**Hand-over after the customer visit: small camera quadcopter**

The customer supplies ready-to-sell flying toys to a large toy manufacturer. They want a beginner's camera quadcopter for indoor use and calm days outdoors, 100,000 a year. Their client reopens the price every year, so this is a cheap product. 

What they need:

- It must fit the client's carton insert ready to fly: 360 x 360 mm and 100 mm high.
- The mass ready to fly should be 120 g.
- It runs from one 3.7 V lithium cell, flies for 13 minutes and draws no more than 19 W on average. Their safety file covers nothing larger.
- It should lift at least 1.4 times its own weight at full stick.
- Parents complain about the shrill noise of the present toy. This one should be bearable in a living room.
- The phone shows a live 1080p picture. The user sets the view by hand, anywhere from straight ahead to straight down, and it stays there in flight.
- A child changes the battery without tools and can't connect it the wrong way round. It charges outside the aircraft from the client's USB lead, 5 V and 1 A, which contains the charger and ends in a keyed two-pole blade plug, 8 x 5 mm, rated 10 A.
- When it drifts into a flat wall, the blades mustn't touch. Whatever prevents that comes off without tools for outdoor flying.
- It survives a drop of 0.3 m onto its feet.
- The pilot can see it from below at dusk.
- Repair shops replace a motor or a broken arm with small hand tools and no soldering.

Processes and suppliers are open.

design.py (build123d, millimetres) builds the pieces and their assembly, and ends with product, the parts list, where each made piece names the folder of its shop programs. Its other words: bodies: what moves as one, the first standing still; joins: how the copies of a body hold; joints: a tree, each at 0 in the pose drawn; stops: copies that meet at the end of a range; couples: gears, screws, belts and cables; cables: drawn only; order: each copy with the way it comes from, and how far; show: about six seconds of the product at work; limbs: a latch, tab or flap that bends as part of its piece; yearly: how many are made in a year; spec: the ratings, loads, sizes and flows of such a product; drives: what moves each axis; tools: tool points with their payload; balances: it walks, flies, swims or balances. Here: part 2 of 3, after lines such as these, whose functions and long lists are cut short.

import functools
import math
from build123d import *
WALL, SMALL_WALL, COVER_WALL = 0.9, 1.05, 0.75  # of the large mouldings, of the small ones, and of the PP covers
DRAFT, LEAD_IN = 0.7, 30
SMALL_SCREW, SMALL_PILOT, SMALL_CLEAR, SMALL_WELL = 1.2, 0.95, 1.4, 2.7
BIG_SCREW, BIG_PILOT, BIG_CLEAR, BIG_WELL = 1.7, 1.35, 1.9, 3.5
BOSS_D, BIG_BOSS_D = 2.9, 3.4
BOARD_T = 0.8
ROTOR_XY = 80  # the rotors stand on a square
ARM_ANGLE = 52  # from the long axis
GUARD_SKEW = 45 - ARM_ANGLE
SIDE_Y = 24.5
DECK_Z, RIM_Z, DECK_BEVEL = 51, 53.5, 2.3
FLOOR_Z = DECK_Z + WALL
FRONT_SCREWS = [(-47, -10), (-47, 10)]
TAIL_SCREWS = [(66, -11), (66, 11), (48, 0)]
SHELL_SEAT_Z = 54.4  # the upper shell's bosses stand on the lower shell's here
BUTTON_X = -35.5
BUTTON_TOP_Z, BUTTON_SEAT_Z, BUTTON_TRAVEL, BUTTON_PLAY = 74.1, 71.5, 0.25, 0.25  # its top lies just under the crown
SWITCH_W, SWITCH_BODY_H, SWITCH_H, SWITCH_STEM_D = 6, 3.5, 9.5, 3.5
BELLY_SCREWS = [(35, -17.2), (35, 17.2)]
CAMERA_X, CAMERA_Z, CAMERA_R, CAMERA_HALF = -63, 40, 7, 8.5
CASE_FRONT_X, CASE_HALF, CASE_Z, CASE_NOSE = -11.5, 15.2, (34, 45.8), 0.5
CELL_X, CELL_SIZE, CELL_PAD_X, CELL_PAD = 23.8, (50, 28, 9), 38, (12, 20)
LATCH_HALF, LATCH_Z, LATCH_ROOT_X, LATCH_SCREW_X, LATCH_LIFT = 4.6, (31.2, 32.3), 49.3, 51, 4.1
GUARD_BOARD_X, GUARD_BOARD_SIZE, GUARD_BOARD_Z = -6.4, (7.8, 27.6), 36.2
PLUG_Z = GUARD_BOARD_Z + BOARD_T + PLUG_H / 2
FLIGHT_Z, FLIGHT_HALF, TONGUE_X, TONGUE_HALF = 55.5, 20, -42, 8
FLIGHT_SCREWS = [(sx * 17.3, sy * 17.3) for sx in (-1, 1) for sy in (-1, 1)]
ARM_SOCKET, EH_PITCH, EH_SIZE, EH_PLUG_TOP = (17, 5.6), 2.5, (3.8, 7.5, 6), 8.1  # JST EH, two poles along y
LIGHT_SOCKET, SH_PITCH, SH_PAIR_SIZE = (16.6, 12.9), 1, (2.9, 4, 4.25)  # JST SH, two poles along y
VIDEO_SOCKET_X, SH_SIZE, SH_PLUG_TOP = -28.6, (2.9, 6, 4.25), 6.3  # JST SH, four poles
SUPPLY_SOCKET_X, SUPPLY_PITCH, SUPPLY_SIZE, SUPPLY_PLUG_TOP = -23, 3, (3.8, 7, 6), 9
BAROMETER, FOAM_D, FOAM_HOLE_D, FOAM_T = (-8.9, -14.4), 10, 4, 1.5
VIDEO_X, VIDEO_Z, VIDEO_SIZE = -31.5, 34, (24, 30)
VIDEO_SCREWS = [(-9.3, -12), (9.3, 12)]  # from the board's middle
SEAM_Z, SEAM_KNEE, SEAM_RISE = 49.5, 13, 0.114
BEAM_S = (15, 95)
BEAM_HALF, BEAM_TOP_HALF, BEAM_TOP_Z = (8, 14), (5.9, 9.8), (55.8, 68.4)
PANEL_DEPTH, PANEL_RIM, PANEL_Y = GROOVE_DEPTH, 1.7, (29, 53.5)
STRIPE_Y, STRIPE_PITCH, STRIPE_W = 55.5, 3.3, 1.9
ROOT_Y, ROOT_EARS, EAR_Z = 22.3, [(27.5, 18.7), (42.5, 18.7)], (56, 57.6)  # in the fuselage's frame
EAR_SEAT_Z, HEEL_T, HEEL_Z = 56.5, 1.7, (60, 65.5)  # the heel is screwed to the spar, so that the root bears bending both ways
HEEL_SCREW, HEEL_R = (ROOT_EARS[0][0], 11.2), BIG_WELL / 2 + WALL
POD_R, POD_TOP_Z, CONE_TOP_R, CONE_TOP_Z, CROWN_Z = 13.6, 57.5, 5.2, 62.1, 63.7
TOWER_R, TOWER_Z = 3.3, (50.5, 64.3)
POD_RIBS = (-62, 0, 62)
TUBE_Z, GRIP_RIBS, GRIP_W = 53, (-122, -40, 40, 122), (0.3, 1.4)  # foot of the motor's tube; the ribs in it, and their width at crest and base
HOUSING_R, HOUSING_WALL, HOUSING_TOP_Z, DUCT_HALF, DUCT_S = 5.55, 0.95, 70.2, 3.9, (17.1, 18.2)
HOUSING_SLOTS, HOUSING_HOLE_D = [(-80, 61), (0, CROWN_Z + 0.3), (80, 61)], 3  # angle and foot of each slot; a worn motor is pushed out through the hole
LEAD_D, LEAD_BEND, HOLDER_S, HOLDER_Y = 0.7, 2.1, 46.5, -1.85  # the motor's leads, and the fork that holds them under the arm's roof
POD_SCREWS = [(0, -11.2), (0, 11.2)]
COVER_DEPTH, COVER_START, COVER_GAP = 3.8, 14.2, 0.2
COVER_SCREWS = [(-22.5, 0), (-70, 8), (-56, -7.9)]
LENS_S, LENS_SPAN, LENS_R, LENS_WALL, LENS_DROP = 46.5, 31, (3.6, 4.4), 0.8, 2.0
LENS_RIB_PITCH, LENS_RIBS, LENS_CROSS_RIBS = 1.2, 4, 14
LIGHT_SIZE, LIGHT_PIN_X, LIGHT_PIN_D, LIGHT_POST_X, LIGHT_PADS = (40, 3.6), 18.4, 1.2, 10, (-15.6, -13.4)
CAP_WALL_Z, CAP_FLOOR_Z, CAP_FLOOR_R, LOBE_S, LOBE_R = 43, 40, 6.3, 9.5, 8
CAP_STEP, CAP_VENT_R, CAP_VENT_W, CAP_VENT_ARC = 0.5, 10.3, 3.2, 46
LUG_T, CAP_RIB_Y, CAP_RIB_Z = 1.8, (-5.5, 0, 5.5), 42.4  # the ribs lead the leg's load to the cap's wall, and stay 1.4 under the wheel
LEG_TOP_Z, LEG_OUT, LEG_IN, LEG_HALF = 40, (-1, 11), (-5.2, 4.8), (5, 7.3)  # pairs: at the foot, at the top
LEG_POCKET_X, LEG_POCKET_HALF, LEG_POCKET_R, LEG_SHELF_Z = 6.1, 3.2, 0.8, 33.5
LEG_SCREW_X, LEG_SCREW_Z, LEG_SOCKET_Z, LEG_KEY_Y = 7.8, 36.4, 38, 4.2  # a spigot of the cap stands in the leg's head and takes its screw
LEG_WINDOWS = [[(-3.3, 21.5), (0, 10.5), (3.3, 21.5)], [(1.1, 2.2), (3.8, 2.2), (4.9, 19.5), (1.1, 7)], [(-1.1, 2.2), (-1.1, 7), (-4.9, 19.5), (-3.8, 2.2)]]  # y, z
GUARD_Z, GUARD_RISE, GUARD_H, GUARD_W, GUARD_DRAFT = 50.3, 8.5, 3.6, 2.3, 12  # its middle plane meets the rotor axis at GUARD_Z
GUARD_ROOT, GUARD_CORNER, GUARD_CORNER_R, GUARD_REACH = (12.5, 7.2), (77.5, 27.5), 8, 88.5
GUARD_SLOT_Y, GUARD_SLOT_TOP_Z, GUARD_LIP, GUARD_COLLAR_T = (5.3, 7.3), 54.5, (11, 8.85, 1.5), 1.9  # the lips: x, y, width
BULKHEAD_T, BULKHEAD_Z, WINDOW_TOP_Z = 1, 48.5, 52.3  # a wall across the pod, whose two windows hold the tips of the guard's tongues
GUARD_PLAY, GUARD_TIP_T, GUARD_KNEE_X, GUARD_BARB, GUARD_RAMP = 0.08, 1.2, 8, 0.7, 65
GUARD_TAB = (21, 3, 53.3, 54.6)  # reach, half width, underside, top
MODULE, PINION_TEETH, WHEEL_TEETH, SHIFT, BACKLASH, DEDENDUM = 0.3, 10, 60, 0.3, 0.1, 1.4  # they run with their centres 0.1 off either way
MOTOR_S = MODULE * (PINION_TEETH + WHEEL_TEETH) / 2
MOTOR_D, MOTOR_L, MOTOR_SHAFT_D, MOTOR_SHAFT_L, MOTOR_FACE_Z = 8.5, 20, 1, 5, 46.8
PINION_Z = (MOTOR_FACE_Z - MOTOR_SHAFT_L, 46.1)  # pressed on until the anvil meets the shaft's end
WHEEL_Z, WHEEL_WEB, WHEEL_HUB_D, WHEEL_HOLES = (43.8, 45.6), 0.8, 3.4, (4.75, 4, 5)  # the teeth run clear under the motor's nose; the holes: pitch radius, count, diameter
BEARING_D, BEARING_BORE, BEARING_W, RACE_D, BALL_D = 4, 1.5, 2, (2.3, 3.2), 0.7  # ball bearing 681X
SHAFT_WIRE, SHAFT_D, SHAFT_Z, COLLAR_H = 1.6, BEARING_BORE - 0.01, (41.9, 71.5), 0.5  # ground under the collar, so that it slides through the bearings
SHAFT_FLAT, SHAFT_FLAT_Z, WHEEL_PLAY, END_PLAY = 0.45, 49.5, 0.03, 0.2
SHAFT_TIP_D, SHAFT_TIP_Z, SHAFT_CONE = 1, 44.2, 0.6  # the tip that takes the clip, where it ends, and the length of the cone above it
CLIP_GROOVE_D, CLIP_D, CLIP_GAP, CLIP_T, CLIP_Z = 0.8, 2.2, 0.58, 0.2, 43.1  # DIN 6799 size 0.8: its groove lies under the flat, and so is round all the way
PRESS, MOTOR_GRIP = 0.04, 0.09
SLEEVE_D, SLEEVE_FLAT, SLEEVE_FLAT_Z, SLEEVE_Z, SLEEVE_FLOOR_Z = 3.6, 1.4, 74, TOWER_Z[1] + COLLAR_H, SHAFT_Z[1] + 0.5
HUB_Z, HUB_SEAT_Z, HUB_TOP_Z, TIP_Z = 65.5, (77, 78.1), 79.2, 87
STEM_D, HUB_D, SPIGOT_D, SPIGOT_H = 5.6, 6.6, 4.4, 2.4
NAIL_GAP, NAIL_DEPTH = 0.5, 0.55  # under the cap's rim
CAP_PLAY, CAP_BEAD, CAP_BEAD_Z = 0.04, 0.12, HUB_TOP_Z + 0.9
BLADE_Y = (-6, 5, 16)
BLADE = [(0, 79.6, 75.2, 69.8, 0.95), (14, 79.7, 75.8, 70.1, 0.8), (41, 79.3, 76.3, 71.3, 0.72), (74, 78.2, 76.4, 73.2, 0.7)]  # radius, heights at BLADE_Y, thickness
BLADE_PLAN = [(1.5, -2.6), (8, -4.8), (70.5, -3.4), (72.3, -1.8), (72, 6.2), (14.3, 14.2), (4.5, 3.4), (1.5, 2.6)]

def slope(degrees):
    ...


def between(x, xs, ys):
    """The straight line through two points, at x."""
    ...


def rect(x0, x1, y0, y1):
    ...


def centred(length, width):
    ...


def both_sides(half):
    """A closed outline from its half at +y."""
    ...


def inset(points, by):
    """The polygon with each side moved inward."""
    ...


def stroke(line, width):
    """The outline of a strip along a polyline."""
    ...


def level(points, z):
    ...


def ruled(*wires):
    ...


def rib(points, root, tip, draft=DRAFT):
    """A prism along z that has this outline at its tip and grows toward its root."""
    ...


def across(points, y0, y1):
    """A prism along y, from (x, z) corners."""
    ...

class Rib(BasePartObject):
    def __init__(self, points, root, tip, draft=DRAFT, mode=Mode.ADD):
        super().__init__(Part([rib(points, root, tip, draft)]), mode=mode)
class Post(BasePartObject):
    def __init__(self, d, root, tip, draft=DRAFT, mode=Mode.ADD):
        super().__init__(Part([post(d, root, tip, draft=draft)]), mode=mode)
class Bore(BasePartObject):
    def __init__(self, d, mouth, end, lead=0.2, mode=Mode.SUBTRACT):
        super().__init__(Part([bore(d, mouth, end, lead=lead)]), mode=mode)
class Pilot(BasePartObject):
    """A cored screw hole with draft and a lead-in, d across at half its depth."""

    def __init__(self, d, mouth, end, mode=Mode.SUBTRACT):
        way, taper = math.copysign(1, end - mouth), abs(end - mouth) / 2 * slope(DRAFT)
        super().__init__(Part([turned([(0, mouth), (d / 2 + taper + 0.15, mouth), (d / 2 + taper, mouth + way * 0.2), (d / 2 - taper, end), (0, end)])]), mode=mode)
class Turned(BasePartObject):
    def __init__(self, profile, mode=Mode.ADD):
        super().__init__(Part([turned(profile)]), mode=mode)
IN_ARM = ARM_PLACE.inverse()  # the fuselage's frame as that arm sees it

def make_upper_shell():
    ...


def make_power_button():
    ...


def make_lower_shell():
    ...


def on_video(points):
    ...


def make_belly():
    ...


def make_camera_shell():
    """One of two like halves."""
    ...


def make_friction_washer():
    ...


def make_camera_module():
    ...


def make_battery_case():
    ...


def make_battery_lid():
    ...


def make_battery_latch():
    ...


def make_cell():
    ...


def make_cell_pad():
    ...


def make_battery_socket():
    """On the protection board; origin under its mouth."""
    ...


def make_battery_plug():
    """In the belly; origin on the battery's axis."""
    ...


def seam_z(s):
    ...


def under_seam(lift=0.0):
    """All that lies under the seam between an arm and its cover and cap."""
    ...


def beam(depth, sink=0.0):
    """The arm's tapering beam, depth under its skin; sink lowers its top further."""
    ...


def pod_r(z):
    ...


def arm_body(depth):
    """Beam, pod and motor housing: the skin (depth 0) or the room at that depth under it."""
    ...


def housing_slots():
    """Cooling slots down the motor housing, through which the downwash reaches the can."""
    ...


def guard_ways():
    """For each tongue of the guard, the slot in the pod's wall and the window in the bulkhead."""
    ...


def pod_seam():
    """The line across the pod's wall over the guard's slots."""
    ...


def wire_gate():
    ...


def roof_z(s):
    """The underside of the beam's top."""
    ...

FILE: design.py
def cover_boss_z(x):
    """Where a boss of the arm stands on the cover's."""
    return seam_z(-x) - 0.7


LENS_PLACE = Pos(-LENS_S, 0, seam_z(LENS_S) - COVER_DEPTH + COVER_WALL + 0.01) * Rot(0, math.degrees(math.atan(SEAM_RISE)), 0)  # on the cover's floor
LIGHT_PLACE = LENS_PLACE * Pos(0, 0, LENS_WALL + BOARD_T) * Rot(180, 0, 0)  # its lamps look down


@functools.cache
def make_arm_a():
    """Rear right and front left: the arms of the clockwise rotors."""
    bands = [PANEL_Y] + [(STRIPE_Y + k * STRIPE_PITCH, STRIPE_Y + k * STRIPE_PITCH + STRIPE_W) for k in range(3)]
    with BuildPart() as panels:
        for band in bands:
            add(IN_ARM * rib(rect(0, 100, *band), 50, 75, 0))
        Rib(both_sides([(-s, half - PANEL_RIM) for s, half in zip(BEAM_S, BEAM_TOP_HALF)]), 50, 75, 0, Mode.INTERSECT)
        add(Pos(0, 0, -PANEL_DEPTH) * beam(0), mode=Mode.SUBTRACT)
        add(under_seam(2), mode=Mode.SUBTRACT)
        Rib(rect(-DUCT_S[1] - 1, 0, -POD_R, POD_R), 50, 75, 0, Mode.SUBTRACT)  # they end at the motor's duct
    with BuildPart() as inside:
        with Locations(*POD_SCREWS):
            Post(BOSS_D, 62, SEAM_Z)
        for x, y in COVER_SCREWS:
            with Locations((x, y)):
                Post(BOSS_D - 0.1, 68, cover_boss_z(x))
        with Locations(*[(-LENS_S + side * LIGHT_POST_X, 0) for side in (-1, 1)]):
            Rib(centred(1.8, SMALL_WALL), 68, 52)
        add(LIGHT_PLACE * rib(rect(-LIGHT_POST_X - 3, LIGHT_POST_X + 3, -2, 2), 0, 8, 0), mode=Mode.SUBTRACT)
        with Locations((-HOLDER_S, HOLDER_Y)):  # the fork for the motor's leads
            for side in (-1, 1):
                Rib(rect(-1, 1, side * LEAD_D, side * (LEAD_D + WALL)), roof_z(HOLDER_S) + 0.4, roof_z(HOLDER_S) - 2.2, 0)
        Rib(rect(-MOTOR_S + 5, -2.6, -SMALL_WALL / 2, SMALL_WALL / 2), CROWN_Z, TUBE_Z + 0.5)  # keeps the gears' centres
        with PolarLocations(0, 3, 0, 360):
            Rib(rect(POD_R - WALL - 1.15, POD_R - WALL - 0.05, -0.55, 0.55), 60, SEAM_Z - 1.2)  # locate the cap
            Rib(rect(POD_R - WALL - 0.4, POD_R - WALL / 2, -0.5, 0.5), 60, SEAM_Z + 0.1)
        with Locations(Rot(0, 0, GUARD_SKEW)):
            for side in (-1, 1):  # the bulkhead, from the tower to each screw's boss
                Rib(rect(-BULKHEAD_T / 2, BULKHEAD_T / 2, side * (TOWER_R - 0.6), side * (POD_SCREWS[1][1] - 0.4)), CROWN_Z, SEAM_Z + 0.1, 0.6)
        x, y = ROOT_EARS[0]
        add(IN_ARM * rib(rect(x - WALL / 2, x + WALL / 2, ROOT_Y, ROOT_Y + 12), 68, EAR_Z[1]))  # carries the heel's gusset on to the side wall
        add(arm_body(WALL / 2), mode=Mode.INTERSECT)
    with BuildPart() as ears:  # in the fuselage's frame
        for x, y in ROOT_EARS:
            with BuildSketch(Plane.XY.offset(EAR_Z[0])):
                with Locations((x, y)):
                    Circle(2.6)
                Polygon(*rect(x - 2.6, x + 2.6, y, ROOT_Y + WALL / 2), align=None)
            extrude(amount=EAR_Z[1] - EAR_Z[0])
        (x, y), (outer_x, _) = ROOT_EARS
        Rib(rect(outer_x - 2.4, outer_x + 2.4, ROOT_Y - 0.6, ROOT_Y + WALL / 2), EAR_Z[1] - 0.1, EAR_Z[1] + 2.6)
        Rib(rect(x - HEEL_T / 2 - 0.2, x + HEEL_T / 2 + 0.2, HEEL_SCREW[1], y), *EAR_Z, 0)
        add(heel())
        with Locations(HEEL_SCREW):
            Post(2 * HEEL_R + 0.2, *EAR_Z, 0)
            Bore(BIG_CLEAR, EAR_Z[1], EAR_Z[0], 0.1)
            Bore(BIG_BOSS_D + 0.25, EAR_Z[0], EAR_SEAT_Z, 0.1)
        with Locations(*ROOT_EARS):
            Bore(SMALL_CLEAR, EAR_Z[1], EAR_Z[0], 0.1)
            Bore(BOSS_D + 0.25, EAR_Z[0], EAR_SEAT_Z, 0.1)  # takes the lower shell's boss
    with BuildPart() as arm:
        add(arm_body(0))
        with Locations(*[Rot(0, 0, angle) for angle in POD_RIBS]):
            add(across([(CONE_TOP_R - 0.5, CONE_TOP_Z - 0.2), (CONE_TOP_R - 0.5, CONE_TOP_Z + 0.9), (POD_R - 0.5, POD_TOP_Z + 0.6), (POD_R - 0.5, POD_TOP_Z - 0.3)], -1, 1))
        with Locations(Rot(0, 0, GUARD_SKEW)):
            x, y, width = GUARD_LIP
            for side in (-1, 1):  # round lips beside the guard's slots
                Rib(rect(x - 1.8, x, side * y - width / 2 + 0.05, side * y + width / 2 - 0.05), SEAM_Z - 0.5, GUARD_SLOT_TOP_Z)
                with Locations((x, side * y)):
                    Post(width, SEAM_Z - 0.5, GUARD_SLOT_TOP_Z)
        add(panels.part, mode=Mode.SUBTRACT)
        add(arm_body(WALL), mode=Mode.SUBTRACT)
        add(under_seam(), mode=Mode.SUBTRACT)
        add(inside.part)
        add(IN_ARM * ears.part)
        with Locations(Rot(0, 0, GUARD_SKEW)):
            for side in (-1, 1):  # the sills of the bulkhead's windows
                Rib(inset(rect(-BULKHEAD_T / 2, BULKHEAD_T / 2, side * (GUARD_SLOT_Y[0] - 1.4), side * (GUARD_SLOT_Y[1] + 1.4)), 0.03), SEAM_Z + 0.1, BULKHEAD_Z, 1)
        Turned([(0, TOWER_Z[0]), (TOWER_R - 0.38, TOWER_Z[0]), (TOWER_R - 0.15, CROWN_Z - 0.5), (TOWER_R + 0.05, CROWN_Z - 0.5), (TOWER_R, TOWER_Z[1]), (0, TOWER_Z[1])])
        add(motor_seat())
        Bore(BEARING_D - PRESS, TOWER_Z[0], TOWER_Z[0] + BEARING_W)
        Bore(BEARING_D - PRESS, TOWER_Z[1], TOWER_Z[1] - BEARING_W)
        Post(RACE_D[1], TOWER_Z[0] + 1, TOWER_Z[1] - 1, mode=Mode.SUBTRACT)
        with Locations(*POD_SCREWS):
            Pilot(SMALL_PILOT, SEAM_Z, POD_TOP_Z - 0.5)
        for x, y in COVER_SCREWS:
            with Locations((x, y)):
                Pilot(SMALL_PILOT, cover_boss_z(x), cover_boss_z(x) + 5.3)
        with Locations((-MOTOR_S, 0)):
            Bore(HOUSING_HOLE_D, HOUSING_TOP_Z, HOUSING_TOP_Z - WALL - 0.2, 0.1)
        add(housing_slots() + guard_ways() + [pod_seam(), wire_gate()], mode=Mode.SUBTRACT)
    return arm.part


def heel():
    """The gusset over the inner ear and the heel's, with a well for each screw; in the fuselage's frame."""
    (x, y), toe, root = ROOT_EARS[0], HEEL_SCREW[1] - HEEL_R, EAR_Z[1] - 0.1
    with BuildPart() as gusset:
        Rib(rect(x - HEEL_T / 2, x + HEEL_T / 2, HEEL_SCREW[1], y), root, HEEL_Z[1])
        Rib(rect(x - 1.1, x + 1.1, y, ROOT_Y + WALL / 2), root, HEEL_Z[1] - 0.1)
        for place, well, wall in (((x, y), SMALL_WELL, WALL), (HEEL_SCREW, BIG_WELL, WALL - 0.05)):
            with Locations(place):
                Post(well + 2 * wall - 0.06, root, HEEL_Z[1], 1)
                Post(well - 0.1, HEEL_Z[1] + 1, EAR_Z[1], mode=Mode.SUBTRACT)
        split(bisect_by=Plane((x, toe, HEEL_Z[0]), z_dir=(0, HEEL_Z[0] - HEEL_Z[1], ROOT_Y - 2 - toe)), keep=Keep.BOTTOM)
    return gusset.part


def motor_seat():
    """The motor's tube inside the pod, with four ribs that grip the can and step in above it, which leaves the leads room to bend."""
    rear, foot, inner = MOTOR_FACE_Z + MOTOR_L, TUBE_Z, HOUSING_R - HOUSING_WALL
    with BuildPart() as seat:
        Turned([(inner + (HOUSING_TOP_Z - WALL - z) * slope(1), z) for z in (CROWN_Z, foot)] + [(HOUSING_R + 0.25, foot), (HOUSING_R + 0.4, CROWN_Z)])
        add(Pos(MOTOR_S, 0) * arm_body(WALL / 2), mode=Mode.INTERSECT)
        Rib(rect(-8, 0, -DUCT_HALF + WALL - 0.1, DUCT_HALF - WALL + 0.1), foot - 1, CROWN_Z + 0.5, mode=Mode.SUBTRACT)  # way for the leads
        grip, top = (MOTOR_D - MOTOR_GRIP) / 2, HOUSING_TOP_Z - 0.5
        profile = [(grip + 0.4, foot), (inner + 0.6, foot), (inner + 0.6, top), (grip - 0.8, top), (grip - 0.8, rear), (grip, rear), (grip, foot + 1)]
        crest, base = (width / 2 for width in GRIP_W)
        wedge = both_sides([(grip - 1, crest), (grip + 0.2, crest), (grip + 0.2 + base - crest, base), (HOUSING_R, base)])
        with Locations(*[Rot(0, 0, angle) for angle in GRIP_RIBS]):
            add(across(profile, -1, 1) & rib(wedge, HOUSING_TOP_Z, foot - 1, 0.55))
    return Pos(-MOTOR_S, 0) * seat.part


@functools.cache
def make_arm_b():
    with BuildPart() as arm:
        add(make_arm_a())
        mirror(about=Plane.XZ, mode=Mode.REPLACE)
    return arm.part


def lens_wire(grow, z):
    """The outline of the light lens, wider toward the fuselage."""
    half, (small, large) = LENS_SPAN / 2, (r + grow for r in LENS_R)
    p = [Vector(x, y, z) for x, y in ((half, -small), (half + small, 0), (half, small), (-half, large), (-half - large, 0), (-half, -large))]
    return Wire([Edge.make_three_point_arc(*p[:3]), Edge.make_line(p[2], p[3]), Edge.make_three_point_arc(*p[3:]), Edge.make_line(p[5], p[0])])


@functools.cache
def cover_body(depth):
    """The arm cover's outside (depth 0) or the room at that depth in it."""
    wires = []
    for s in (COVER_START + depth, BEAM_S[1]):
        half, seam = between(s, BEAM_S, BEAM_HALF) - depth, seam_z(s)
        side = [(half + 0.2 * 0.5 * bool(depth), seam + 0.5 * bool(depth)), (half - 0.2 * (COVER_DEPTH - depth), seam - COVER_DEPTH + depth)]
        wires.append(Wire.make_polygon([(-s, y, z) for y, z in side + [(-y, z) for y, z in side[::-1]]]))
    with BuildPart() as body:
        add(ruled(*wires))
        add(IN_ARM * rib(rect(-50, 150, -50, SIDE_Y + COVER_GAP + depth), 45, 62, 1), mode=Mode.SUBTRACT)
        with Locations((-LOBE_S, 0)):
            Post(2 * (LOBE_R + COVER_GAP + depth), 44, 52, 1, Mode.SUBTRACT)
    return body.part


@functools.cache
def make_arm_cover_a():
    with BuildPart() as cover:
        add(cover_body(0))
        add(cover_body(COVER_WALL), mode=Mode.SUBTRACT)
        with BuildPart() as bosses:
            for x, y in COVER_SCREWS:
                with Locations((x, y)):
                    Post(SMALL_WELL + 2 * COVER_WALL, 44, cover_boss_z(x) + 0.4)
            add(cover_body(WALL / 2), mode=Mode.INTERSECT)
        for x, y in COVER_SCREWS:
            seat = cover_boss_z(x)
            with Locations((x, y)):
                Post(SMALL_WELL - 0.1, seat - 5, seat - 1.2, mode=Mode.SUBTRACT)
                Bore(SMALL_CLEAR, seat - 1.2, seat, 0.1)
                Post(BOSS_D + 0.05, seat + 2, seat, 5, Mode.SUBTRACT)  # takes the arm's boss
        add(Pos(-LENS_S, 0) * Solid.extrude(Face(lens_wire(0.2, 44)), (0, 0, 14)), mode=Mode.SUBTRACT)
    return cover.part


@functools.cache
def make_arm_cover_b():
    with BuildPart() as cover:
        add(make_arm_cover_a())
        mirror(about=Plane.XZ, mode=Mode.REPLACE)
    return cover.part


@functools.cache
def make_light_lens():
    """Origin under the middle of its flange."""
    with BuildPart() as lens:
        add(ruled(lens_wire(0, 0), lens_wire(-0.1, -LENS_DROP + 0.9), lens_wire(-1.1, -LENS_DROP)))
        add(ruled(lens_wire(0.7, 0), lens_wire(0.65, LENS_WALL)))
        with GridLocations(0, LENS_RIB_PITCH, 1, LENS_RIBS):  # diffusing ribs, lengthwise and across
            add(ruled(level(centred(LENS_SPAN + 2, 1.1), -LENS_DROP + 0.05), level(centred(LENS_SPAN + 1.4, 0.3), -LENS_DROP - 0.25)))
        with GridLocations(2 * LENS_RIB_PITCH, 0, LENS_CROSS_RIBS, 1):
            add(ruled(level(centred(0.9, 4.6), -LENS_DROP + 0.04), level(centred(0.3, 4), -LENS_DROP - 0.2)))
        with BuildPart(mode=Mode.SUBTRACT):
            add(ruled(lens_wire(-LENS_WALL, LENS_WALL), lens_wire(-LENS_WALL - 0.1, -0.75), lens_wire(-1.4, LENS_WALL - LENS_DROP)))
            Rib(rect(-LIGHT_PIN_X + 1.5, LIGHT_PIN_X - 1.5, -6, 6), LENS_WALL + 1, -LENS_DROP, mode=Mode.INTERSECT)
        with Locations((-LIGHT_PIN_X, 0), (LIGHT_PIN_X, 0)):  # for the light board
            Post(LIGHT_PIN_D - 0.1, LENS_WALL - 0.1, LENS_WALL + BOARD_T + 0.3, 2)
    return lens.part


def cap_rim(r, depth):
    """The corners of the cap's wall down to its dome: outside, with a step inward."""
    if depth:
        return [(r - depth, CAP_WALL_Z + depth * 1.2)]
    return [(r, CAP_WALL_Z), (r - CAP_STEP, CAP_WALL_Z), (r - CAP_STEP - 0.1, CAP_WALL_Z - CAP_STEP)]


@functools.cache
def cap_body(depth):
    """The pod cap's outside (depth 0) or the room at that depth in it."""
    top = SEAM_Z + bool(depth)
    with BuildPart() as body:
        Turned([(0, top), (pod_r(SEAM_Z) + (top - SEAM_Z) * slope(1) - depth, top), *cap_rim(pod_r(CAP_WALL_Z), depth), (POD_R - 1.6 - depth * 0.6, CAP_WALL_Z - 1.3 + depth * 0.9),
                (CAP_FLOOR_R - depth * 0.2, CAP_FLOOR_Z + depth), (0, CAP_FLOOR_Z + depth)])
        with Locations((-LOBE_S, 0)):
            Turned([(0, top), (LOBE_R - depth, top), *cap_rim(LOBE_R - 0.12, depth), (LOBE_R - 2.2 - depth * 0.4, CAP_FLOOR_Z + 0.8 + depth), (0, CAP_FLOOR_Z + 0.2 + depth)])
        Rib(inset(both_sides([(LEG_IN[1], 5.6), (LEG_OUT[1] - 0.6, 6.8), (LEG_OUT[1] + 0.6, 3)]), depth), CAP_WALL_Z + 0.8 + depth, LEG_TOP_Z + depth, 2)  # seat of the leg
    return body.part


@functools.cache
def cap_openings():
    with BuildPart() as openings:
        with BuildSketch(Plane.XY.offset(CAP_FLOOR_Z - 1)):
            Circle(3.5)
            for angle in (90, 270):
                SlotArc(CenterArc((0, 0), CAP_VENT_R, angle - CAP_VENT_ARC / 2, CAP_VENT_ARC, mode=Mode.PRIVATE), CAP_VENT_W)
            with Locations((-11, -2.6), (-11, 2.6)):
                SlotOverall(6, 2)
        extrude(amount=CAP_WALL_Z + 1.2 - CAP_FLOOR_Z + 1)
    return openings.part


def key_pockets():
    """For the leg's keys."""
    return [Pos(LEG_SCREW_X, side * LEG_KEY_Y) * rib(centred(3.2, 1.2), LEG_TOP_Z - 1, LEG_TOP_Z + 1.1, 0) for side in (-1, 1)]


def lug_wells():
    """The way up to each screw lug, through a curved vent."""
    well, notch = ((-1.6, 9.4), (1.6, 9.4), (1.6, 12.71), (0, 12.82), (-1.6, 12.71)), rect(-1.7, 1.7, 10, POD_R)
    return [rib([(x + a, math.copysign(b, y)) for a, b in outline], CAP_FLOOR_Z - 1, top, 0.5) for x, y in POD_SCREWS for outline, top in ((well, SEAM_Z - LUG_T), (notch, CAP_WALL_Z))]


@functools.cache
def make_pod_cap():
    with BuildPart() as cap:
        add(cap_body(0))
        add(cap_body(COVER_WALL), mode=Mode.SUBTRACT)
        add([cap_openings(), *lug_wells()], mode=Mode.SUBTRACT)
        for x, y in POD_SCREWS:  # lugs over the curved vents
            side = math.copysign(1, y)
            Rib([(x + a, side * b) for a, b in ((-1.55, 13), (-1.55, 10.3), (-0.7, 9.5), (0.7, 9.5), (1.55, 10.3), (1.55, 13))], SEAM_Z - LUG_T, SEAM_Z, 0)
        with Locations(*POD_SCREWS):
            Bore(SMALL_CLEAR - 0.1, SEAM_Z - LUG_T, SEAM_Z, 0.05)
        with BuildPart():
            Rib(rect(-LOBE_S - LOBE_R, -MOTOR_S - 2.6, -0.4, 0.4), CAP_FLOOR_Z, MOTOR_FACE_Z - 0.2)  # keeps the motor in its seat
            for y in CAP_RIB_Y:
                Rib(rect(LEG_IN[1] - 0.8, POD_R, y - 0.4, y + 0.4), CAP_FLOOR_Z, CAP_RIB_Z)
                Rib(rect(math.sqrt((MOTOR_S + 0.2) ** 2 - y ** 2), POD_R, y - 0.38, y + 0.38), CAP_RIB_Z - 0.1, WHEEL_Z[1] + 1.3)
            Rib(rect(LEG_SCREW_X - 0.4, LEG_SCREW_X + 0.4, CAP_RIB_Y[0], CAP_RIB_Y[-1]), CAP_FLOOR_Z, CAP_RIB_Z)
            add(cap_body(COVER_WALL / 2), mode=Mode.INTERSECT)
        with Locations((LEG_SCREW_X, 0)):
            Turned([(0, LEG_SOCKET_Z), (BIG_BOSS_D / 2 - 0.3, LEG_SOCKET_Z), (BIG_BOSS_D / 2, LEG_SOCKET_Z + 0.3), (BIG_BOSS_D / 2 + 0.03, LEG_TOP_Z + 0.4), (BIG_BOSS_D / 2, CAP_RIB_Z), (0, CAP_RIB_Z)])
            Pilot(BIG_PILOT, LEG_SOCKET_Z, CAP_RIB_Z)
        add(key_pockets(), mode=Mode.SUBTRACT)
    return cap.part


def leg_prism(points, outer, inner, draft=DRAFT):
    """A bar through the leg from (y, z) corners; outer and inner give x at the foot and at the top. It narrows toward inner."""
    lie = lambda corners, xs: Wire.make_polygon([(between(z, (0, LEG_TOP_Z), xs), y, z) for y, z in corners])
    return ruled(lie(points, outer), lie(inset(points, abs(outer[1] - inner[1]) * slope(draft)), inner))


def leg_face(depth):
    return tuple(x - depth * 1.04 for x in LEG_OUT)


def leg_pocket(grow):
    """The recess in the leg's outer face in which the screw sits; its floor is blended into its sides."""
    half, floor, top = LEG_POCKET_HALF + grow, LEG_POCKET_X - grow, LEG_SCREW_Z + grow
    with BuildPart() as pocket:
        add(leg_prism(rect(-half, half, 22, top), (13, 13), (floor, floor)))
        fillet(pocket.edges().group_by(Axis.X)[0].filter_by(Axis.Z), LEG_POCKET_R + grow)
    return pocket.part


@functools.cache
def make_leg():
    half = lambda z: between(z, (0, LEG_TOP_Z), LEG_HALF)
    side = [(half(0), 0), (half(36), 36), (half(LEG_TOP_Z) - 1.6, LEG_TOP_Z)]
    outline = side + [(-y, z) for y, z in side[::-1]]
    with BuildPart() as channel:
        add(leg_prism(inset(outline, WALL + 0.05), tuple(x - 0.5 for x in LEG_IN), leg_face(WALL)))
        add(leg_pocket(WALL), mode=Mode.SUBTRACT)
        for brace in ([(0, 0), (0, 8.3)], [(0, 7.8), (5.6, 26)], [(0, 7.8), (-5.6, 26)]):
            add(leg_prism(stroke(brace, WALL), leg_face(0.3), leg_face(3)), mode=Mode.SUBTRACT)
        add(leg_prism(stroke([(-LEG_HALF[1], LEG_SHELF_Z), (LEG_HALF[1], LEG_SHELF_Z)], WALL), leg_face(0.3), tuple(x + 0.2 for x in LEG_IN)), mode=Mode.SUBTRACT)  # shelf across the back
        add(leg_prism(rect(-BIG_BOSS_D / 2 - WALL, BIG_BOSS_D / 2 + WALL, LEG_SCREW_Z, LEG_TOP_Z), (13, 13), (LEG_POCKET_X - WALL - 0.1,) * 2), mode=Mode.SUBTRACT)  # round the socket
    with BuildPart() as leg:
        add(leg_prism(outline, LEG_OUT, LEG_IN))
        add(channel.part, mode=Mode.SUBTRACT)
        add(leg_pocket(0), mode=Mode.SUBTRACT)
        add(leg_prism(rect(-LEG_POCKET_HALF, LEG_POCKET_HALF, LEG_SCREW_Z - 1, LEG_TOP_Z - 1), leg_face(-0.5), leg_face(0.2), 0), mode=Mode.SUBTRACT)  # the pocket's outline goes on over the socket
        for window in LEG_WINDOWS:
            add(leg_prism(window, leg_face(-0.5), leg_face(WALL + 0.3), 0), mode=Mode.SUBTRACT)
        with Locations((LEG_SCREW_X, -LEG_KEY_Y), (LEG_SCREW_X, LEG_KEY_Y)):
            Rib(rect(-1.45, 1.45, -0.5, 0.5), LEG_TOP_Z - 0.3, LEG_TOP_Z + 0.9, 0)  # keys
        with Locations((LEG_SCREW_X, 0)):
            Bore(BIG_BOSS_D + 0.25, LEG_TOP_Z, LEG_SOCKET_Z)
            Bore(BIG_CLEAR, LEG_SOCKET_Z, LEG_SCREW_Z - 0.2, 0.1)
    return leg.part


# ================================================================ guard
GUARD_PLANE = Pos(0, 0, GUARD_Z) * Rot(0, -GUARD_RISE, 0)


def guard_wire(grow, z):
    """The outline of the hoop's middle line, moved outward by grow."""
    root, corner, r = Vector(*GUARD_ROOT), Vector(*GUARD_CORNER), GUARD_CORNER_R
    bow = ((GUARD_REACH - r - corner.X) ** 2 + corner.Y ** 2) / (2 * (GUARD_REACH - r - corner.X))  # radius of the outer arc, less r
    spoke = math.atan2((corner - root).Y, (corner - root).X) + math.asin(r / (corner - root).length)
    angles = (spoke + math.pi / 2, 1, math.asin(corner.Y / bow))
    ways = [Vector(math.cos(a), math.sin(a)) for a in angles]
    p = [root + ways[0] * grow - Vector(math.cos(spoke), math.sin(spoke)) * (4 + grow), *(corner + way * (r + grow) for way in ways), Vector(GUARD_REACH + grow, 0)]
    p = [Vector(v.X, v.Y, z) for v in p]
    q = [Vector(v.X, -v.Y, z) for v in p]
    return Wire([Edge.make_line(p[0], q[0]), Edge.make_line(q[0], q[1]), Edge.make_three_point_arc(*q[1:4]), Edge.make_three_point_arc(q[3], p[4], p[3]),
                 Edge.make_three_point_arc(*p[3:0:-1]), Edge.make_line(p[1], p[0])])


@functools.cache
def make_guard():
    high, wide = GUARD_H / 2, GUARD_W / 2
    narrow = wide - high * slope(GUARD_DRAFT)
    middle = GUARD_Z + POD_R * slope(GUARD_RISE)
    low, top, tip_top = SEAM_Z + GUARD_PLAY, GUARD_SLOT_TOP_Z - GUARD_PLAY, WINDOW_TOP_Z - GUARD_PLAY
    inner, outer = GUARD_SLOT_Y[0] + GUARD_PLAY, GUARD_SLOT_Y[1] - GUARD_PLAY
    # The low tips go into their windows only with the guard right way up. The barbs face outward, so that a push from the side presses the loaded one home,
    # and their ramps take up the play and let go under a firm pull
    catch = -BULKHEAD_T / 2 + GUARD_PLAY / slope(GUARD_RAMP)
    crest, back = catch - GUARD_BARB / slope(GUARD_RAMP), outer - GUARD_TIP_T
    tip = crest - 2.2
    tongue = [(POD_R, outer), (catch, outer), (crest, outer + GUARD_BARB), (crest - 0.4, outer + GUARD_BARB), (tip, outer - 0.3), (tip, back), (catch, back), (GUARD_KNEE_X, inner), (POD_R, inner)]
    flank = [(POD_R + 1, low), (POD_R + 1, top), (GUARD_KNEE_X, top), (BULKHEAD_T, tip_top), (tip + 1, tip_top), (tip, tip_top - 0.5), (tip, low + 0.5), (tip + 1, low)]
    with BuildPart() as guard:
        add(GUARD_PLANE * ruled(guard_wire(narrow, -high), guard_wire(wide, 0), guard_wire(narrow, high)))
        add(GUARD_PLANE * ruled(guard_wire(-narrow, -high), guard_wire(-wide, 0), guard_wire(-narrow, high)), mode=Mode.SUBTRACT)
        with BuildPart():  # collar round the pod
            Turned([(0, low), (POD_R + GUARD_COLLAR_T - 0.2, low), (POD_R + GUARD_COLLAR_T, middle), (POD_R + GUARD_COLLAR_T - 0.2, GUARD_TAB[3]), (0, GUARD_TAB[3])])
            Rib(rect(9, 20, -7.4, 7.4), low, GUARD_TAB[3], 0, Mode.INTERSECT)
        with BuildSketch(Plane.XY.offset(GUARD_TAB[2])) as tab:  # thumb tab
            Polygon(*rect(POD_R, GUARD_TAB[0], -GUARD_TAB[1], GUARD_TAB[1]), align=None)
            fillet(tab.vertices().group_by(Axis.X)[-1], 2)
        extrude(amount=GUARD_TAB[3] - GUARD_TAB[2])
        Turned([(0, 45), (POD_R + 0.03, 45), (POD_R + 0.03, middle), (POD_R + 0.15, 60), (0, 60)], Mode.SUBTRACT)
        for side in (-1, 1):
            Rib(rect(0, 12.05, side * 7.9, side * 12), 45, 60, 0, Mode.SUBTRACT)  # clear of the pod's lips
            add(rib([(a, side * b) for a, b in tongue], low, top, 0) & across(flank, -POD_R, POD_R))
    return guard.part


# ================================================================ drive
def gear_face(teeth, shift):
    """Involute teeth of 20 degrees, one on +x."""
    pitch, pressure = MODULE * teeth / 2, math.radians(20)
    base, tip, root = pitch * math.cos(pressure), pitch + MODULE * (1 + shift - 0.1 * (teeth < 12)), pitch - MODULE * (DEDENDUM - shift)
    involute = lambda a: math.tan(a) - a
    thick = MODULE * (math.pi / 2 + 2 * shift * math.tan(pressure)) - BACKLASH / 2
    half = lambda r: thick / (2 * pitch) + involute(pressure) - involute(math.acos(min(base / r, 1)))
    at = lambda r, a: Vector(r * math.cos(a), r * math.sin(a))
    start = max(base, root)
    radii = (start, (start + tip) / 2, tip)
    edges = []
    for k in range(teeth):
        a, b = 2 * math.pi * k / teeth, 2 * math.pi * (k + 1) / teeth
        rise, fall = [at(r, a - half(r)) for r in radii], [at(r, a + half(r)) for r in radii[::-1]]
        gap = [fall[-1], *([at(root, a + half(start) * 1.1), at(root, b - half(start) * 1.1)] if base > root else []), at(start, b - half(start))]
        edges += [Edge.make_three_point_arc(*rise), Edge.make_line(rise[-1], fall[0]), Edge.make_three_point_arc(*fall), *(Edge.make_line(p, q) for p, q in zip(gap, gap[1:]))]
    return Face(Wire(edges))

@functools.cache
def make_gear_wheel():
    (low, high), foot, top = WHEEL_Z, CLIP_Z + CLIP_T, TOWER_Z[0] - END_PLAY
    with BuildPart() as wheel:
        with BuildSketch(Plane.XY.offset(low)):
            add(gear_face(WHEEL_TEETH, -SHIFT))
        extrude(amount=high - low)
        Turned([(0, low + WHEEL_WEB), (7.55, low + WHEEL_WEB), (7.6, high), (0, high)], Mode.SUBTRACT)
        with PolarLocations(*WHEEL_HOLES[:2]):
            Bore(WHEEL_HOLES[2], low + WHEEL_WEB, low, 0.05)
        Turned([(0, foot), (WHEEL_HUB_D / 2 - 0.05, foot), (WHEEL_HUB_D / 2, low + 0.4), (WHEEL_HUB_D / 2 - 0.1, top - 0.8), (RACE_D[0] / 2, top - 0.2), (RACE_D[0] / 2, top), (0, top)])
        with BuildPart(mode=Mode.SUBTRACT):  # it slides on the shaft's flat
            Bore(SHAFT_D + WHEEL_PLAY, top, foot, 0.1, Mode.ADD)
            flat, end = SHAFT_FLAT + WHEEL_PLAY / 2, SHAFT_FLAT_Z - 0.4
            add(across([(flat, foot), (SHAFT_D, foot), (SHAFT_D, end + 0.6), (flat, end - 0.4)], -1, 1), mode=Mode.SUBTRACT)
    return wheel.part


@functools.cache
def make_pinion():
    with BuildPart() as pinion:
        with BuildSketch(Plane.XY.offset(PINION_Z[0])):
            add(gear_face(PINION_TEETH, SHIFT))
        extrude(amount=PINION_Z[1] - PINION_Z[0])
        Bore(MOTOR_SHAFT_D - PRESS / 2, PINION_Z[1], PINION_Z[0], 0.1)
    return pinion.part


def shaft_profile(d):
    """With a journal of that diameter."""
    (low, high), seat, r, wire, collar = SHAFT_Z, TOWER_Z[1], d / 2, SHAFT_WIRE / 2, RACE_D[0] / 2
    tip, step = SHAFT_TIP_D / 2, SHAFT_TIP_Z
    return [(0, low), (tip - 0.15, low), (tip, low + 0.2), (tip, step), (r, step + SHAFT_CONE), (r, seat), (collar, seat), (collar, SLEEVE_Z), (wire, SLEEVE_Z), (wire, high - 0.3), (wire - 0.15, high), (0, high)]


@functools.cache
def make_rotor_shaft():
    """It hangs by its collar on the upper bearing, and is knurled under the sleeve. With the clip off, wheel and spindle come away by hand and free the motor."""
    with BuildPart() as shaft:
        Turned(shaft_profile(SHAFT_D))
        Turned(rect(CLIP_GROOVE_D / 2, SHAFT_D, CLIP_Z, CLIP_Z + CLIP_T + 0.05), Mode.SUBTRACT)
        Rib(rect(SHAFT_FLAT, SHAFT_D, -1, 1), SHAFT_Z[0], SHAFT_FLAT_Z, 0, Mode.SUBTRACT)
    return shaft.part


@functools.cache
def make_rotor_sleeve():
    """Pressed down to the shaft's collar before the spindle goes into its bearings."""
    r = SLEEVE_D / 2
    with BuildPart() as sleeve:
        Turned([(0, SLEEVE_Z), (r + 0.1, SLEEVE_Z), (r, HUB_SEAT_Z[0] - 0.3), (r - 0.3, HUB_SEAT_Z[0]), (0, HUB_SEAT_Z[0])])
        Rib(rect(SLEEVE_FLAT, 4, -3, 3), HUB_SEAT_Z[0], SLEEVE_FLAT_Z, mode=Mode.SUBTRACT)
        Bore(SHAFT_WIRE - PRESS, SLEEVE_Z, SLEEVE_FLOOR_Z, 0.1)
        Bore(SMALL_PILOT, HUB_SEAT_Z[0], SLEEVE_FLOOR_Z, 0.15)
    return sleeve.part


def bead(r):
    """The ring in the cap and its groove in the hub's spigot, from below upward."""
    return [(r, CAP_BEAD_Z - 0.4), (r - CAP_BEAD, CAP_BEAD_Z - 0.1), (r - CAP_BEAD, CAP_BEAD_Z + 0.1), (r, CAP_BEAD_Z + 0.3)]


def blade_sheet(below, above):
    """The twisted sheet from which a blade is cut; below and above count in thicknesses from its middle."""
    wires = []
    for r, *heights, thick in BLADE:
        top = [Vector(r, y, z + above * thick) for y, z in zip(BLADE_Y, heights)]
        under = [Vector(r, y, z - below * thick) for y, z in zip(BLADE_Y, heights)]
        wires.append(Wire([Edge.make_three_point_arc(*top), Edge.make_line(top[2], under[2]), Edge.make_three_point_arc(*under[::-1]), Edge.make_line(under[0], top[0])]))
    return Solid.make_loft(wires)


@functools.cache
def make_propeller_a():
    """Turns clockwise, seen from above."""
    r = SLEEVE_D / 2 + 0.05
    with BuildPart() as blade:
        with BuildSketch(Plane.XY.offset(HUB_Z)) as plan:
            Polygon(*BLADE_PLAN, align=None)
            fillet(plan.vertices().filter_by(lambda v: v.X > 4), 1)
        extrude(amount=20)
        add(blade_sheet(0.5, 0.5), mode=Mode.INTERSECT)
    with BuildPart() as propeller:
        Turned([(0, HUB_Z), (STEM_D / 2, HUB_Z), (STEM_D / 2 + 0.1, 74.6), (HUB_D / 2, 75.8), (HUB_D / 2, HUB_TOP_Z - NAIL_GAP), (HUB_D / 2 - NAIL_DEPTH, HUB_TOP_Z - NAIL_GAP), (HUB_D / 2 - NAIL_DEPTH, HUB_TOP_Z),
                (SPIGOT_D / 2, HUB_TOP_Z), *bead(SPIGOT_D / 2), (SPIGOT_D / 2, HUB_TOP_Z + SPIGOT_H - 0.3), (SPIGOT_D / 2 - 0.2, HUB_TOP_Z + SPIGOT_H), (0, HUB_TOP_Z + SPIGOT_H)])
        with PolarLocations(0, 2):
            add(blade.part)
        with BuildPart(mode=Mode.SUBTRACT):  # socket with a driving flat
            Turned([(0, HUB_Z), (r + 0.3, HUB_Z), (r + 0.1, HUB_Z + 0.3), (r, HUB_SEAT_Z[0]), (0, HUB_SEAT_Z[0])])
            Rib(rect(SLEEVE_FLAT + 0.08, 4, -3, 3), HUB_SEAT_Z[0] + 0.1, SLEEVE_FLAT_Z + 0.3, mode=Mode.SUBTRACT)
        Post(SMALL_WELL - 0.1, HUB_TOP_Z + SPIGOT_H, HUB_SEAT_Z[1], mode=Mode.SUBTRACT)
        Bore(SMALL_CLEAR - 0.1, HUB_SEAT_Z[1], HUB_SEAT_Z[0], 0.05)
    return propeller.part


@functools.cache
def make_propeller_b():
    with BuildPart() as propeller:
        add(make_propeller_a())
        mirror(about=Plane.XZ, mode=Mode.REPLACE)
    return propeller.part


@functools.cache
def make_propeller_cap():
    """Its ring clicks into the hub's groove, and a nail under its rim lifts it off."""
    r, seat = HUB_D / 2, (SPIGOT_D + CAP_PLAY) / 2
    with BuildPart() as cap:
        with BuildSketch(Plane.XZ):
            with BuildLine():
                ThreePointArc((r, HUB_TOP_Z), (r - 0.75, HUB_TOP_Z + 3.8), (0.35, TIP_Z))
                Polyline((0.35, TIP_Z), (0, TIP_Z), (0, TIP_Z - 2), (1.5, HUB_TOP_Z + 4), (seat, HUB_TOP_Z + SPIGOT_H + 0.2), *bead(seat)[::-1], (seat, HUB_TOP_Z + 0.15), (seat + 0.15, HUB_TOP_Z), (r, HUB_TOP_Z))
            make_face()
        revolve(axis=Axis.Z)
    return cap.part


# ================================================================ boards (bare) and pad
def board(outline, holes, d, corner=1.0):
    with BuildPart() as plate:
        with BuildSketch() as plan:
            Polygon(*outline, align=None)
            fillet(plan.vertices(), corner)
            if holes:
                with Locations(*holes):
                    Circle(d / 2, mode=Mode.SUBTRACT)
        extrude(amount=BOARD_T)
    return plate.part


FLIGHT_OUTLINE = both_sides([(TONGUE_X, TONGUE_HALF), (-FLIGHT_HALF, TONGUE_HALF), (-FLIGHT_HALF, FLIGHT_HALF), (FLIGHT_HALF, FLIGHT_HALF)])
LIGHT_HOLES = [(-LIGHT_PIN_X, 0), (LIGHT_PIN_X, 0)]


def make_flight_board():
    return board(FLIGHT_OUTLINE, FLIGHT_SCREWS, SMALL_CLEAR)


def make_video_board():
    return board(centred(*VIDEO_SIZE), VIDEO_SCREWS, SMALL_CLEAR)


def make_light_board():
    return board(centred(*LIGHT_SIZE), LIGHT_HOLES, LIGHT_PIN_D + 0.2)


def make_protection_board():
    return board(centred(*GUARD_BOARD_SIZE), [], 0)


def make_barometer_pad():
    """A ring round the sensor, adhesive on both faces."""
    with BuildPart() as pad:
        with BuildSketch():
            Circle(FOAM_D / 2)
            Circle(FOAM_HOLE_D / 2, mode=Mode.SUBTRACT)
        extrude(amount=FOAM_T)
    return pad.part


def make_barometer_cover():
    """Open cells without adhesive: the sensor breathes through it."""
    with BuildPart() as cover:
        with BuildSketch():
            Circle(FOAM_D / 2)
        extrude(amount=FOAM_T)
    return cover.part


# ================================================================ bought parts: windings, contacts and solder pins are left out
def tapping_screw(d, length):
    head, high = 1.9 * d, 0.83 * d
    with BuildPart() as screw:
        Turned([(0, -length), (0.15, -length), (d / 2, 0.8 * d - length), (d / 2, 0), (head / 2, 0), (head / 2, 0.55 * high), (0.35 * head, high), (0, high)])
        with Locations((0, 0, high)):
            for angle in (0, 90):
                Box(0.55 * head, 0.22 * d, high, rotation=(0, 0, angle), mode=Mode.SUBTRACT)
    return screw.part


def make_short_screw():
    return tapping_screw(SMALL_SCREW, 4)


def make_long_screw():
    return tapping_screw(SMALL_SCREW, 5)


def make_heel_screw():
    return tapping_screw(BIG_SCREW, 5)


def make_tail_screw():
    return tapping_screw(BIG_SCREW, 6)


def make_nose_screw():
    return tapping_screw(BIG_SCREW, 10)


def make_motor_can():
    """Front face on z = 0, shaft downward."""
    r = MOTOR_D / 2
    with BuildPart() as can:
        Turned([(0, -0.5), (1.5, -0.5), (1.5, 0), (r - 0.4, 0), (r, 0.4), (r, MOTOR_L - 0.3), (r - 0.3, MOTOR_L), (0, MOTOR_L)])
        Bore(MOTOR_SHAFT_D + 0.06, -0.5, MOTOR_L - 2, 0.05)
    return can.part


def make_motor_shaft():
    r = MOTOR_SHAFT_D / 2
    with BuildPart() as shaft:
        Turned([(0, -MOTOR_SHAFT_L), (r - 0.1, -MOTOR_SHAFT_L), (r, 0.1 - MOTOR_SHAFT_L), (r, MOTOR_L - 3), (0, MOTOR_L - 3)])
    return shaft.part


def ball_track(play):
    return Pos(0, 0, BEARING_W / 2) * Torus(sum(RACE_D) / 4, BALL_D / 2 + play, mode=Mode.PRIVATE)


def make_bearing_outer_ring():
    """With its two shields."""
    with BuildPart() as ring:
        Turned([(BEARING_D / 2, 0), (BEARING_D / 2, BEARING_W), (RACE_D[1] / 2, BEARING_W), (RACE_D[1] / 2, BEARING_W - 0.1), (RACE_D[0] / 2 + 0.03, BEARING_W - 0.1), (RACE_D[0] / 2 + 0.03, 0.1), (RACE_D[1] / 2, 0.1), (RACE_D[1] / 2, 0)])
        add(ball_track(0.02), mode=Mode.SUBTRACT)
    return ring.part


def make_bearing_inner_ring():
    with BuildPart() as ring:
        Turned(rect(BEARING_BORE / 2, RACE_D[0] / 2, 0, BEARING_W))
        add(ball_track(0))
    return ring.part


def make_shaft_clip():
    """Open toward +y."""
    gap, r = CLIP_GAP / 2, CLIP_GROOVE_D / 2
    with BuildPart() as clip:
        with BuildSketch():
            Circle(CLIP_D / 2)
            Circle(r, mode=Mode.SUBTRACT)
            Polygon((gap, 0), (gap, r), (2 * gap, CLIP_D / 2), (-2 * gap, CLIP_D / 2), (-gap, r), (-gap, 0), align=None, mode=Mode.SUBTRACT)
        extrude(amount=CLIP_T)
    return clip.part


def make_switch_body():
    with BuildPart() as body:
        Box(SWITCH_W, SWITCH_W, SWITCH_BODY_H, align=(Align.CENTER, Align.CENTER, Align.MIN))
        with Locations((0, 0, SWITCH_BODY_H)):
            Hole(SWITCH_STEM_D / 2 + 0.05, 1 + BUTTON_TRAVEL)
        with Locations((-2.25, 0, 0.15), (2.25, 0, 0.15)):
            Box(0.7, 9, 0.3)
    return body.part


def make_switch_stem():
    with BuildPart() as stem:
        Post(SWITCH_STEM_D, SWITCH_BODY_H - 1, SWITCH_H, 0)
    return stem.part


def socket(size):
    """An upright shrouded header with a slot for its plug's key."""
    with BuildPart() as header:
        Box(*size, align=(Align.CENTER, Align.CENTER, Align.MIN))
        with Locations((0, 0, 1.5)):
            Box(size[0] - 1, size[1] - 1, size[2], align=(Align.CENTER, Align.CENTER, Align.MIN), mode=Mode.SUBTRACT)
        with Locations((size[0] / 2, 0, 2)):
            Box(1.2, size[1] / 3, size[2], align=(Align.CENTER, Align.CENTER, Align.MIN), mode=Mode.SUBTRACT)
    return header.part


def plug(size, top):
    with BuildPart() as housing:
        with Locations((0, 0, 1.5)):
            Box(size[0] - 1 + PRESS, size[1] - 1 + PRESS, top - 1.5, align=(Align.CENTER, Align.CENTER, Align.MIN))
        with Locations((0, 0, top - 0.5)):
            Box(size[0], size[1], 1)
        with Locations((size[0] / 2 - 0.4, 0, 2.2)):
            Box(0.8, size[1] / 3 - 0.2, top - 2.4, align=(Align.CENTER, Align.CENTER, Align.MIN))
    return housing.part


def make_arm_socket():
    return socket(EH_SIZE)


def make_arm_plug():
    return plug(EH_SIZE, EH_PLUG_TOP)


def make_light_socket():
    return socket(SH_PAIR_SIZE)


def make_light_plug():
    return plug(SH_PAIR_SIZE, SH_PLUG_TOP)


def make_supply_socket():
    return socket(SUPPLY_SIZE)


def make_supply_plug():
    return plug(SUPPLY_SIZE, SUPPLY_PLUG_TOP)


def make_video_socket():
    return socket(SH_SIZE)


def make_video_plug():
    return plug(SH_SIZE, SH_PLUG_TOP)


# ================================================================ places
# name, sign of x, sign of y; the first two are clockwise (A), the others anticlockwise (B)
CORNERS = [("front left", -1, -1), ("rear right", 1, 1), ("front right", -1, 1), ("rear left", 1, -1)]
HANDS = [sx * sy for _, sx, sy in CORNERS]
ARMS = [Pos(sx * ROTOR_XY, sy * ROTOR_XY) * Rot(0, 0, (90 - 90 * sx) + sx * sy * ARM_ANGLE) for _, sx, sy in CORNERS]
GUARDS = [arm * Rot(0, 0, hand * GUARD_SKEW) for arm, hand in zip(ARMS, HANDS)]
PROPELLERS = [guard * Rot(0, 0, 90) for guard in GUARDS]
MOTORS = [arm * Pos(-MOTOR_S, 0, MOTOR_FACE_Z) for arm in ARMS]
CAMERA = Pos(CAMERA_X, 0, CAMERA_Z)
FLIGHT_TOP = FLIGHT_Z + BOARD_T
SOCKETS = [Pos(sx * ARM_SOCKET[0], sy * ARM_SOCKET[1], FLIGHT_TOP) * Rot(0, 0, 90 - 90 * sy) for _, sx, sy in CORNERS]
LIGHT_SOCKETS = [Pos(sx * LIGHT_SOCKET[0], sy * LIGHT_SOCKET[1], FLIGHT_TOP) * Rot(0, 0, 90 + 90 * sx) for _, sx, sy in CORNERS]  # plus is the outer pole for arms A, the inner for arms B
UPWARD = Rot(180, 0, 0)  # a screw driven from below

if __name__ == "__main__":
    short, long, tail_screw, nose_screw = make_short_screw(), make_long_screw(), make_tail_screw(), make_nose_screw()
    can, motor_shaft, outer_ring, inner_ring = make_motor_can(), make_motor_shaft(), make_bearing_outer_ring(), make_bearing_inner_ring()
    light_board, arm_socket, arm_plug = make_light_board(), make_arm_socket(), make_arm_plug()
    heel_screw, shaft_clip, light_socket, light_plug = make_heel_screw(), make_shaft_clip(), make_light_socket(), make_light_plug()
    bearings = [arm * Pos(0, 0, z) for arm in ARMS for z in (TOWER_Z[0], TOWER_Z[1] - BEARING_W)]
    assembly = Compound(children=[
        Location() * make_lower_shell(),  # Lower shell-1
        Location() * make_upper_shell(),  # Upper shell-1
        Location() * make_belly(),  # Belly-1
        Location() * make_power_button(),  # Power button-1
        *[place * make_arm_a() for place in ARMS[:2]],  # Arm A
        *[place * make_arm_b() for place in ARMS[2:]],  # Arm B
        *[place * make_arm_cover_a() for place in ARMS[:2]],  # Arm cover A
        *[place * make_arm_cover_b() for place in ARMS[2:]],  # Arm cover B
        *[place * LENS_PLACE * make_light_lens() for place in ARMS],  # Light lens
        *[place * LIGHT_PLACE * light_board for place in ARMS],  # Light board
        *[place * make_pod_cap() for place in ARMS],  # Pod cap
        *[place * make_leg() for place in ARMS],  # Leg
        *[place * make_guard() for place in GUARDS],  # Guard
        *[place * can for place in MOTORS],  # Motor can
        *[place * motor_shaft for place in MOTORS],  # Motor shaft
        *[place * Pos(-MOTOR_S, 0) * Rot(0, 0, 180 / PINION_TEETH) * make_pinion() for place in ARMS],  # Pinion
        *[place * make_gear_wheel() for place in ARMS],  # Gear wheel
        *[place * make_rotor_shaft() for place in ARMS],  # Rotor shaft
        *[place * Pos(0, 0, CLIP_Z) * shaft_clip for place in ARMS],  # Shaft clip
        *[place * outer_ring for place in bearings],  # Bearing outer ring
        *[place * inner_ring for place in bearings],  # Bearing inner ring
        *[place * make_rotor_sleeve() for place in PROPELLERS],  # Rotor sleeve
        *[place * make_propeller_a() for place in PROPELLERS[:2]],  # Propeller A
        *[place * make_propeller_b() for place in PROPELLERS[2:]],  # Propeller B
        *[place * make_propeller_cap() for place in PROPELLERS],  # Propeller cap
        *[CAMERA * Rot(turn, 0, 0) * make_camera_shell() for turn in (90, -90)],  # Camera shell
        *[CAMERA * Rot(turn, 0, 0) * Pos(0, 0, CAMERA_HALF) * make_friction_washer() for turn in (90, -90)],  # Friction washer
        CAMERA * make_camera_module(),  # Camera module-1
        Location() * make_battery_case(),  # Battery case-1
        Location() * make_battery_lid(),  # Battery lid-1
        Location() * make_battery_latch(),  # Battery latch-1
        Pos(CELL_X, 0, CASE_Z[0] + WALL) * make_cell(),  # Cell-1
        Pos(CELL_PAD_X, 0, CASE_Z[0] + WALL + CELL_SIZE[2]) * make_cell_pad(),  # Cell pad-1
        Pos(GUARD_BOARD_X, 0, GUARD_BOARD_Z) * make_protection_board(),  # Protection board-1
        Pos(CASE_FRONT_X, 0, GUARD_BOARD_Z + BOARD_T) * make_battery_socket(),  # Battery socket-1
        Pos(0, 0, PLUG_Z) * make_battery_plug(),  # Battery plug-1
        Pos(0, 0, FLIGHT_Z) * make_flight_board(),  # Flight board-1
        Pos(VIDEO_X, 0, VIDEO_Z) * make_video_board(),  # Video board-1
        Pos(*BAROMETER, FLIGHT_TOP) * make_barometer_pad(),  # Barometer pad-1
        Pos(*BAROMETER, FLIGHT_TOP + FOAM_T) * make_barometer_cover(),  # Barometer cover-1
        Pos(BUTTON_X, 0, FLIGHT_TOP) * make_switch_body(),  # Switch body-1
        Pos(BUTTON_X, 0, FLIGHT_TOP) * make_switch_stem(),  # Switch stem-1
        *[place * arm_socket for place in SOCKETS],  # Arm socket
        *[place * arm_plug for place in SOCKETS],  # Arm plug
        *[place * light_socket for place in LIGHT_SOCKETS],  # Light socket
        *[place * light_plug for place in LIGHT_SOCKETS],  # Light plug
        Pos(SUPPLY_SOCKET_X, 0, FLIGHT_TOP) * make_supply_socket(),  # Supply socket-1
        Pos(SUPPLY_SOCKET_X, 0, FLIGHT_TOP) * make_supply_plug(),  # Supply plug-1
        Pos(VIDEO_SOCKET_X, 0, FLIGHT_TOP) * make_video_socket(),  # Video socket-1
        Pos(VIDEO_SOCKET_X, 0, FLIGHT_TOP) * make_video_plug(),  # Video plug-1
        *[Pos(sx * x, sy * y, EAR_Z[1]) * long for _, sx, sy in CORNERS for x, y in ROOT_EARS],  # Arm screw
        *[Pos(sx * HEEL_SCREW[0], sy * HEEL_SCREW[1], EAR_Z[1]) * heel_screw for _, sx, sy in CORNERS],  # Heel screw
        *[arm * Pos(x, hand * y, cover_boss_z(x) - 1.2) * UPWARD * long for arm, hand in zip(ARMS, HANDS) for x, y in COVER_SCREWS],  # Cover screw
        *[arm * Pos(x, y, SEAM_Z - LUG_T) * UPWARD * long for arm in ARMS for x, y in POD_SCREWS],  # Pod screw
        *[arm * Pos(LEG_SCREW_X, 0, LEG_SCREW_Z - 0.05) * UPWARD * tail_screw for arm in ARMS],  # Leg screw
        *[place * Pos(0, 0, HUB_SEAT_Z[1]) * long for place in PROPELLERS],  # Propeller screw
        *[Pos(x, y, FLIGHT_TOP) * short for x, y in FLIGHT_SCREWS],  # Flight board screw
        *[Pos(x, y, VIDEO_Z + BOARD_T) * short for x, y in on_video(VIDEO_SCREWS)],  # Video board screw
        *[Pos(x, y, FLOOR_Z) * long for x, y in BELLY_SCREWS],  # Belly screw
        Pos(LATCH_SCREW_X, 0, LATCH_Z[0]) * UPWARD * short,  # Latch screw-1
        *[Pos(x, y, DECK_Z - 1.2) * UPWARD * nose_screw for x, y in FRONT_SCREWS],  # Nose screw
        *[Pos(x, y, SHELL_SEAT_Z - 1.2) * UPWARD * tail_screw for x, y in TAIL_SCREWS],  # Tail screw
    ])

# ================================================================ product
GLOSS, SATIN = "#2a2a2d plastic", "#3d3d40 plastic"
MOTOR_NAME = "brushed coreless motor 8520 with leads, knurled 1 mm shaft, 3.7 V 2 A, 0.65 ohm, 50000 rpm"
BEARING_NAME = "ball bearing 681X ZZ 1.5 x 4 x 2"
SWITCH_NAME = "SMD tactile push switch, 6 mm square, 9.5 high, 12 V 50 mA, 3.4 N"
SCREWS = {"Arm screw": "1.2x5", "Heel screw": "1.7x5", "Tail screw": "1.7x6", "Nose screw": "1.7x10", "Cover screw": "1.2x5", "Pod screw": "1.2x5", "Propeller screw": "1.2x5", "Belly screw": "1.2x5",
          "Leg screw": "1.7x6", "Flight board screw": "1.2x4", "Video board screw": "1.2x4", "Latch screw": "1.2x4"}
FOUR = range(1, 5)
ARM_NAMES = ["A-1", "A-2", "B-1", "B-2"]
UP, DOWN = [0, 0, 1], [0, 0, -1]


def made(name, material, finish):
    return {name: {"folder": name.lower().replace(" ", "_"), "material": material, "finish": finish}}


def bought(name, what, material, finish, grams):
    return {name: {"bought": what, "material": material, "finish": finish, "grams": grams}}


def copies(name, numbers):
    return [f"{name}-{n}" for n in numbers]


def share(name, k, each):
    """The copies of a piece that belong to the k-th arm."""
    return copies(name, range((k - 1) * each + 1, k * each + 1))


def spot(place, *point):
    return [round(v, 2) for v in (place * Pos(*point)).position]


def way(place, *vector):
    return [round(v, 3) for v in (place * Pos(*vector)).position - place.position]


pieces = {}
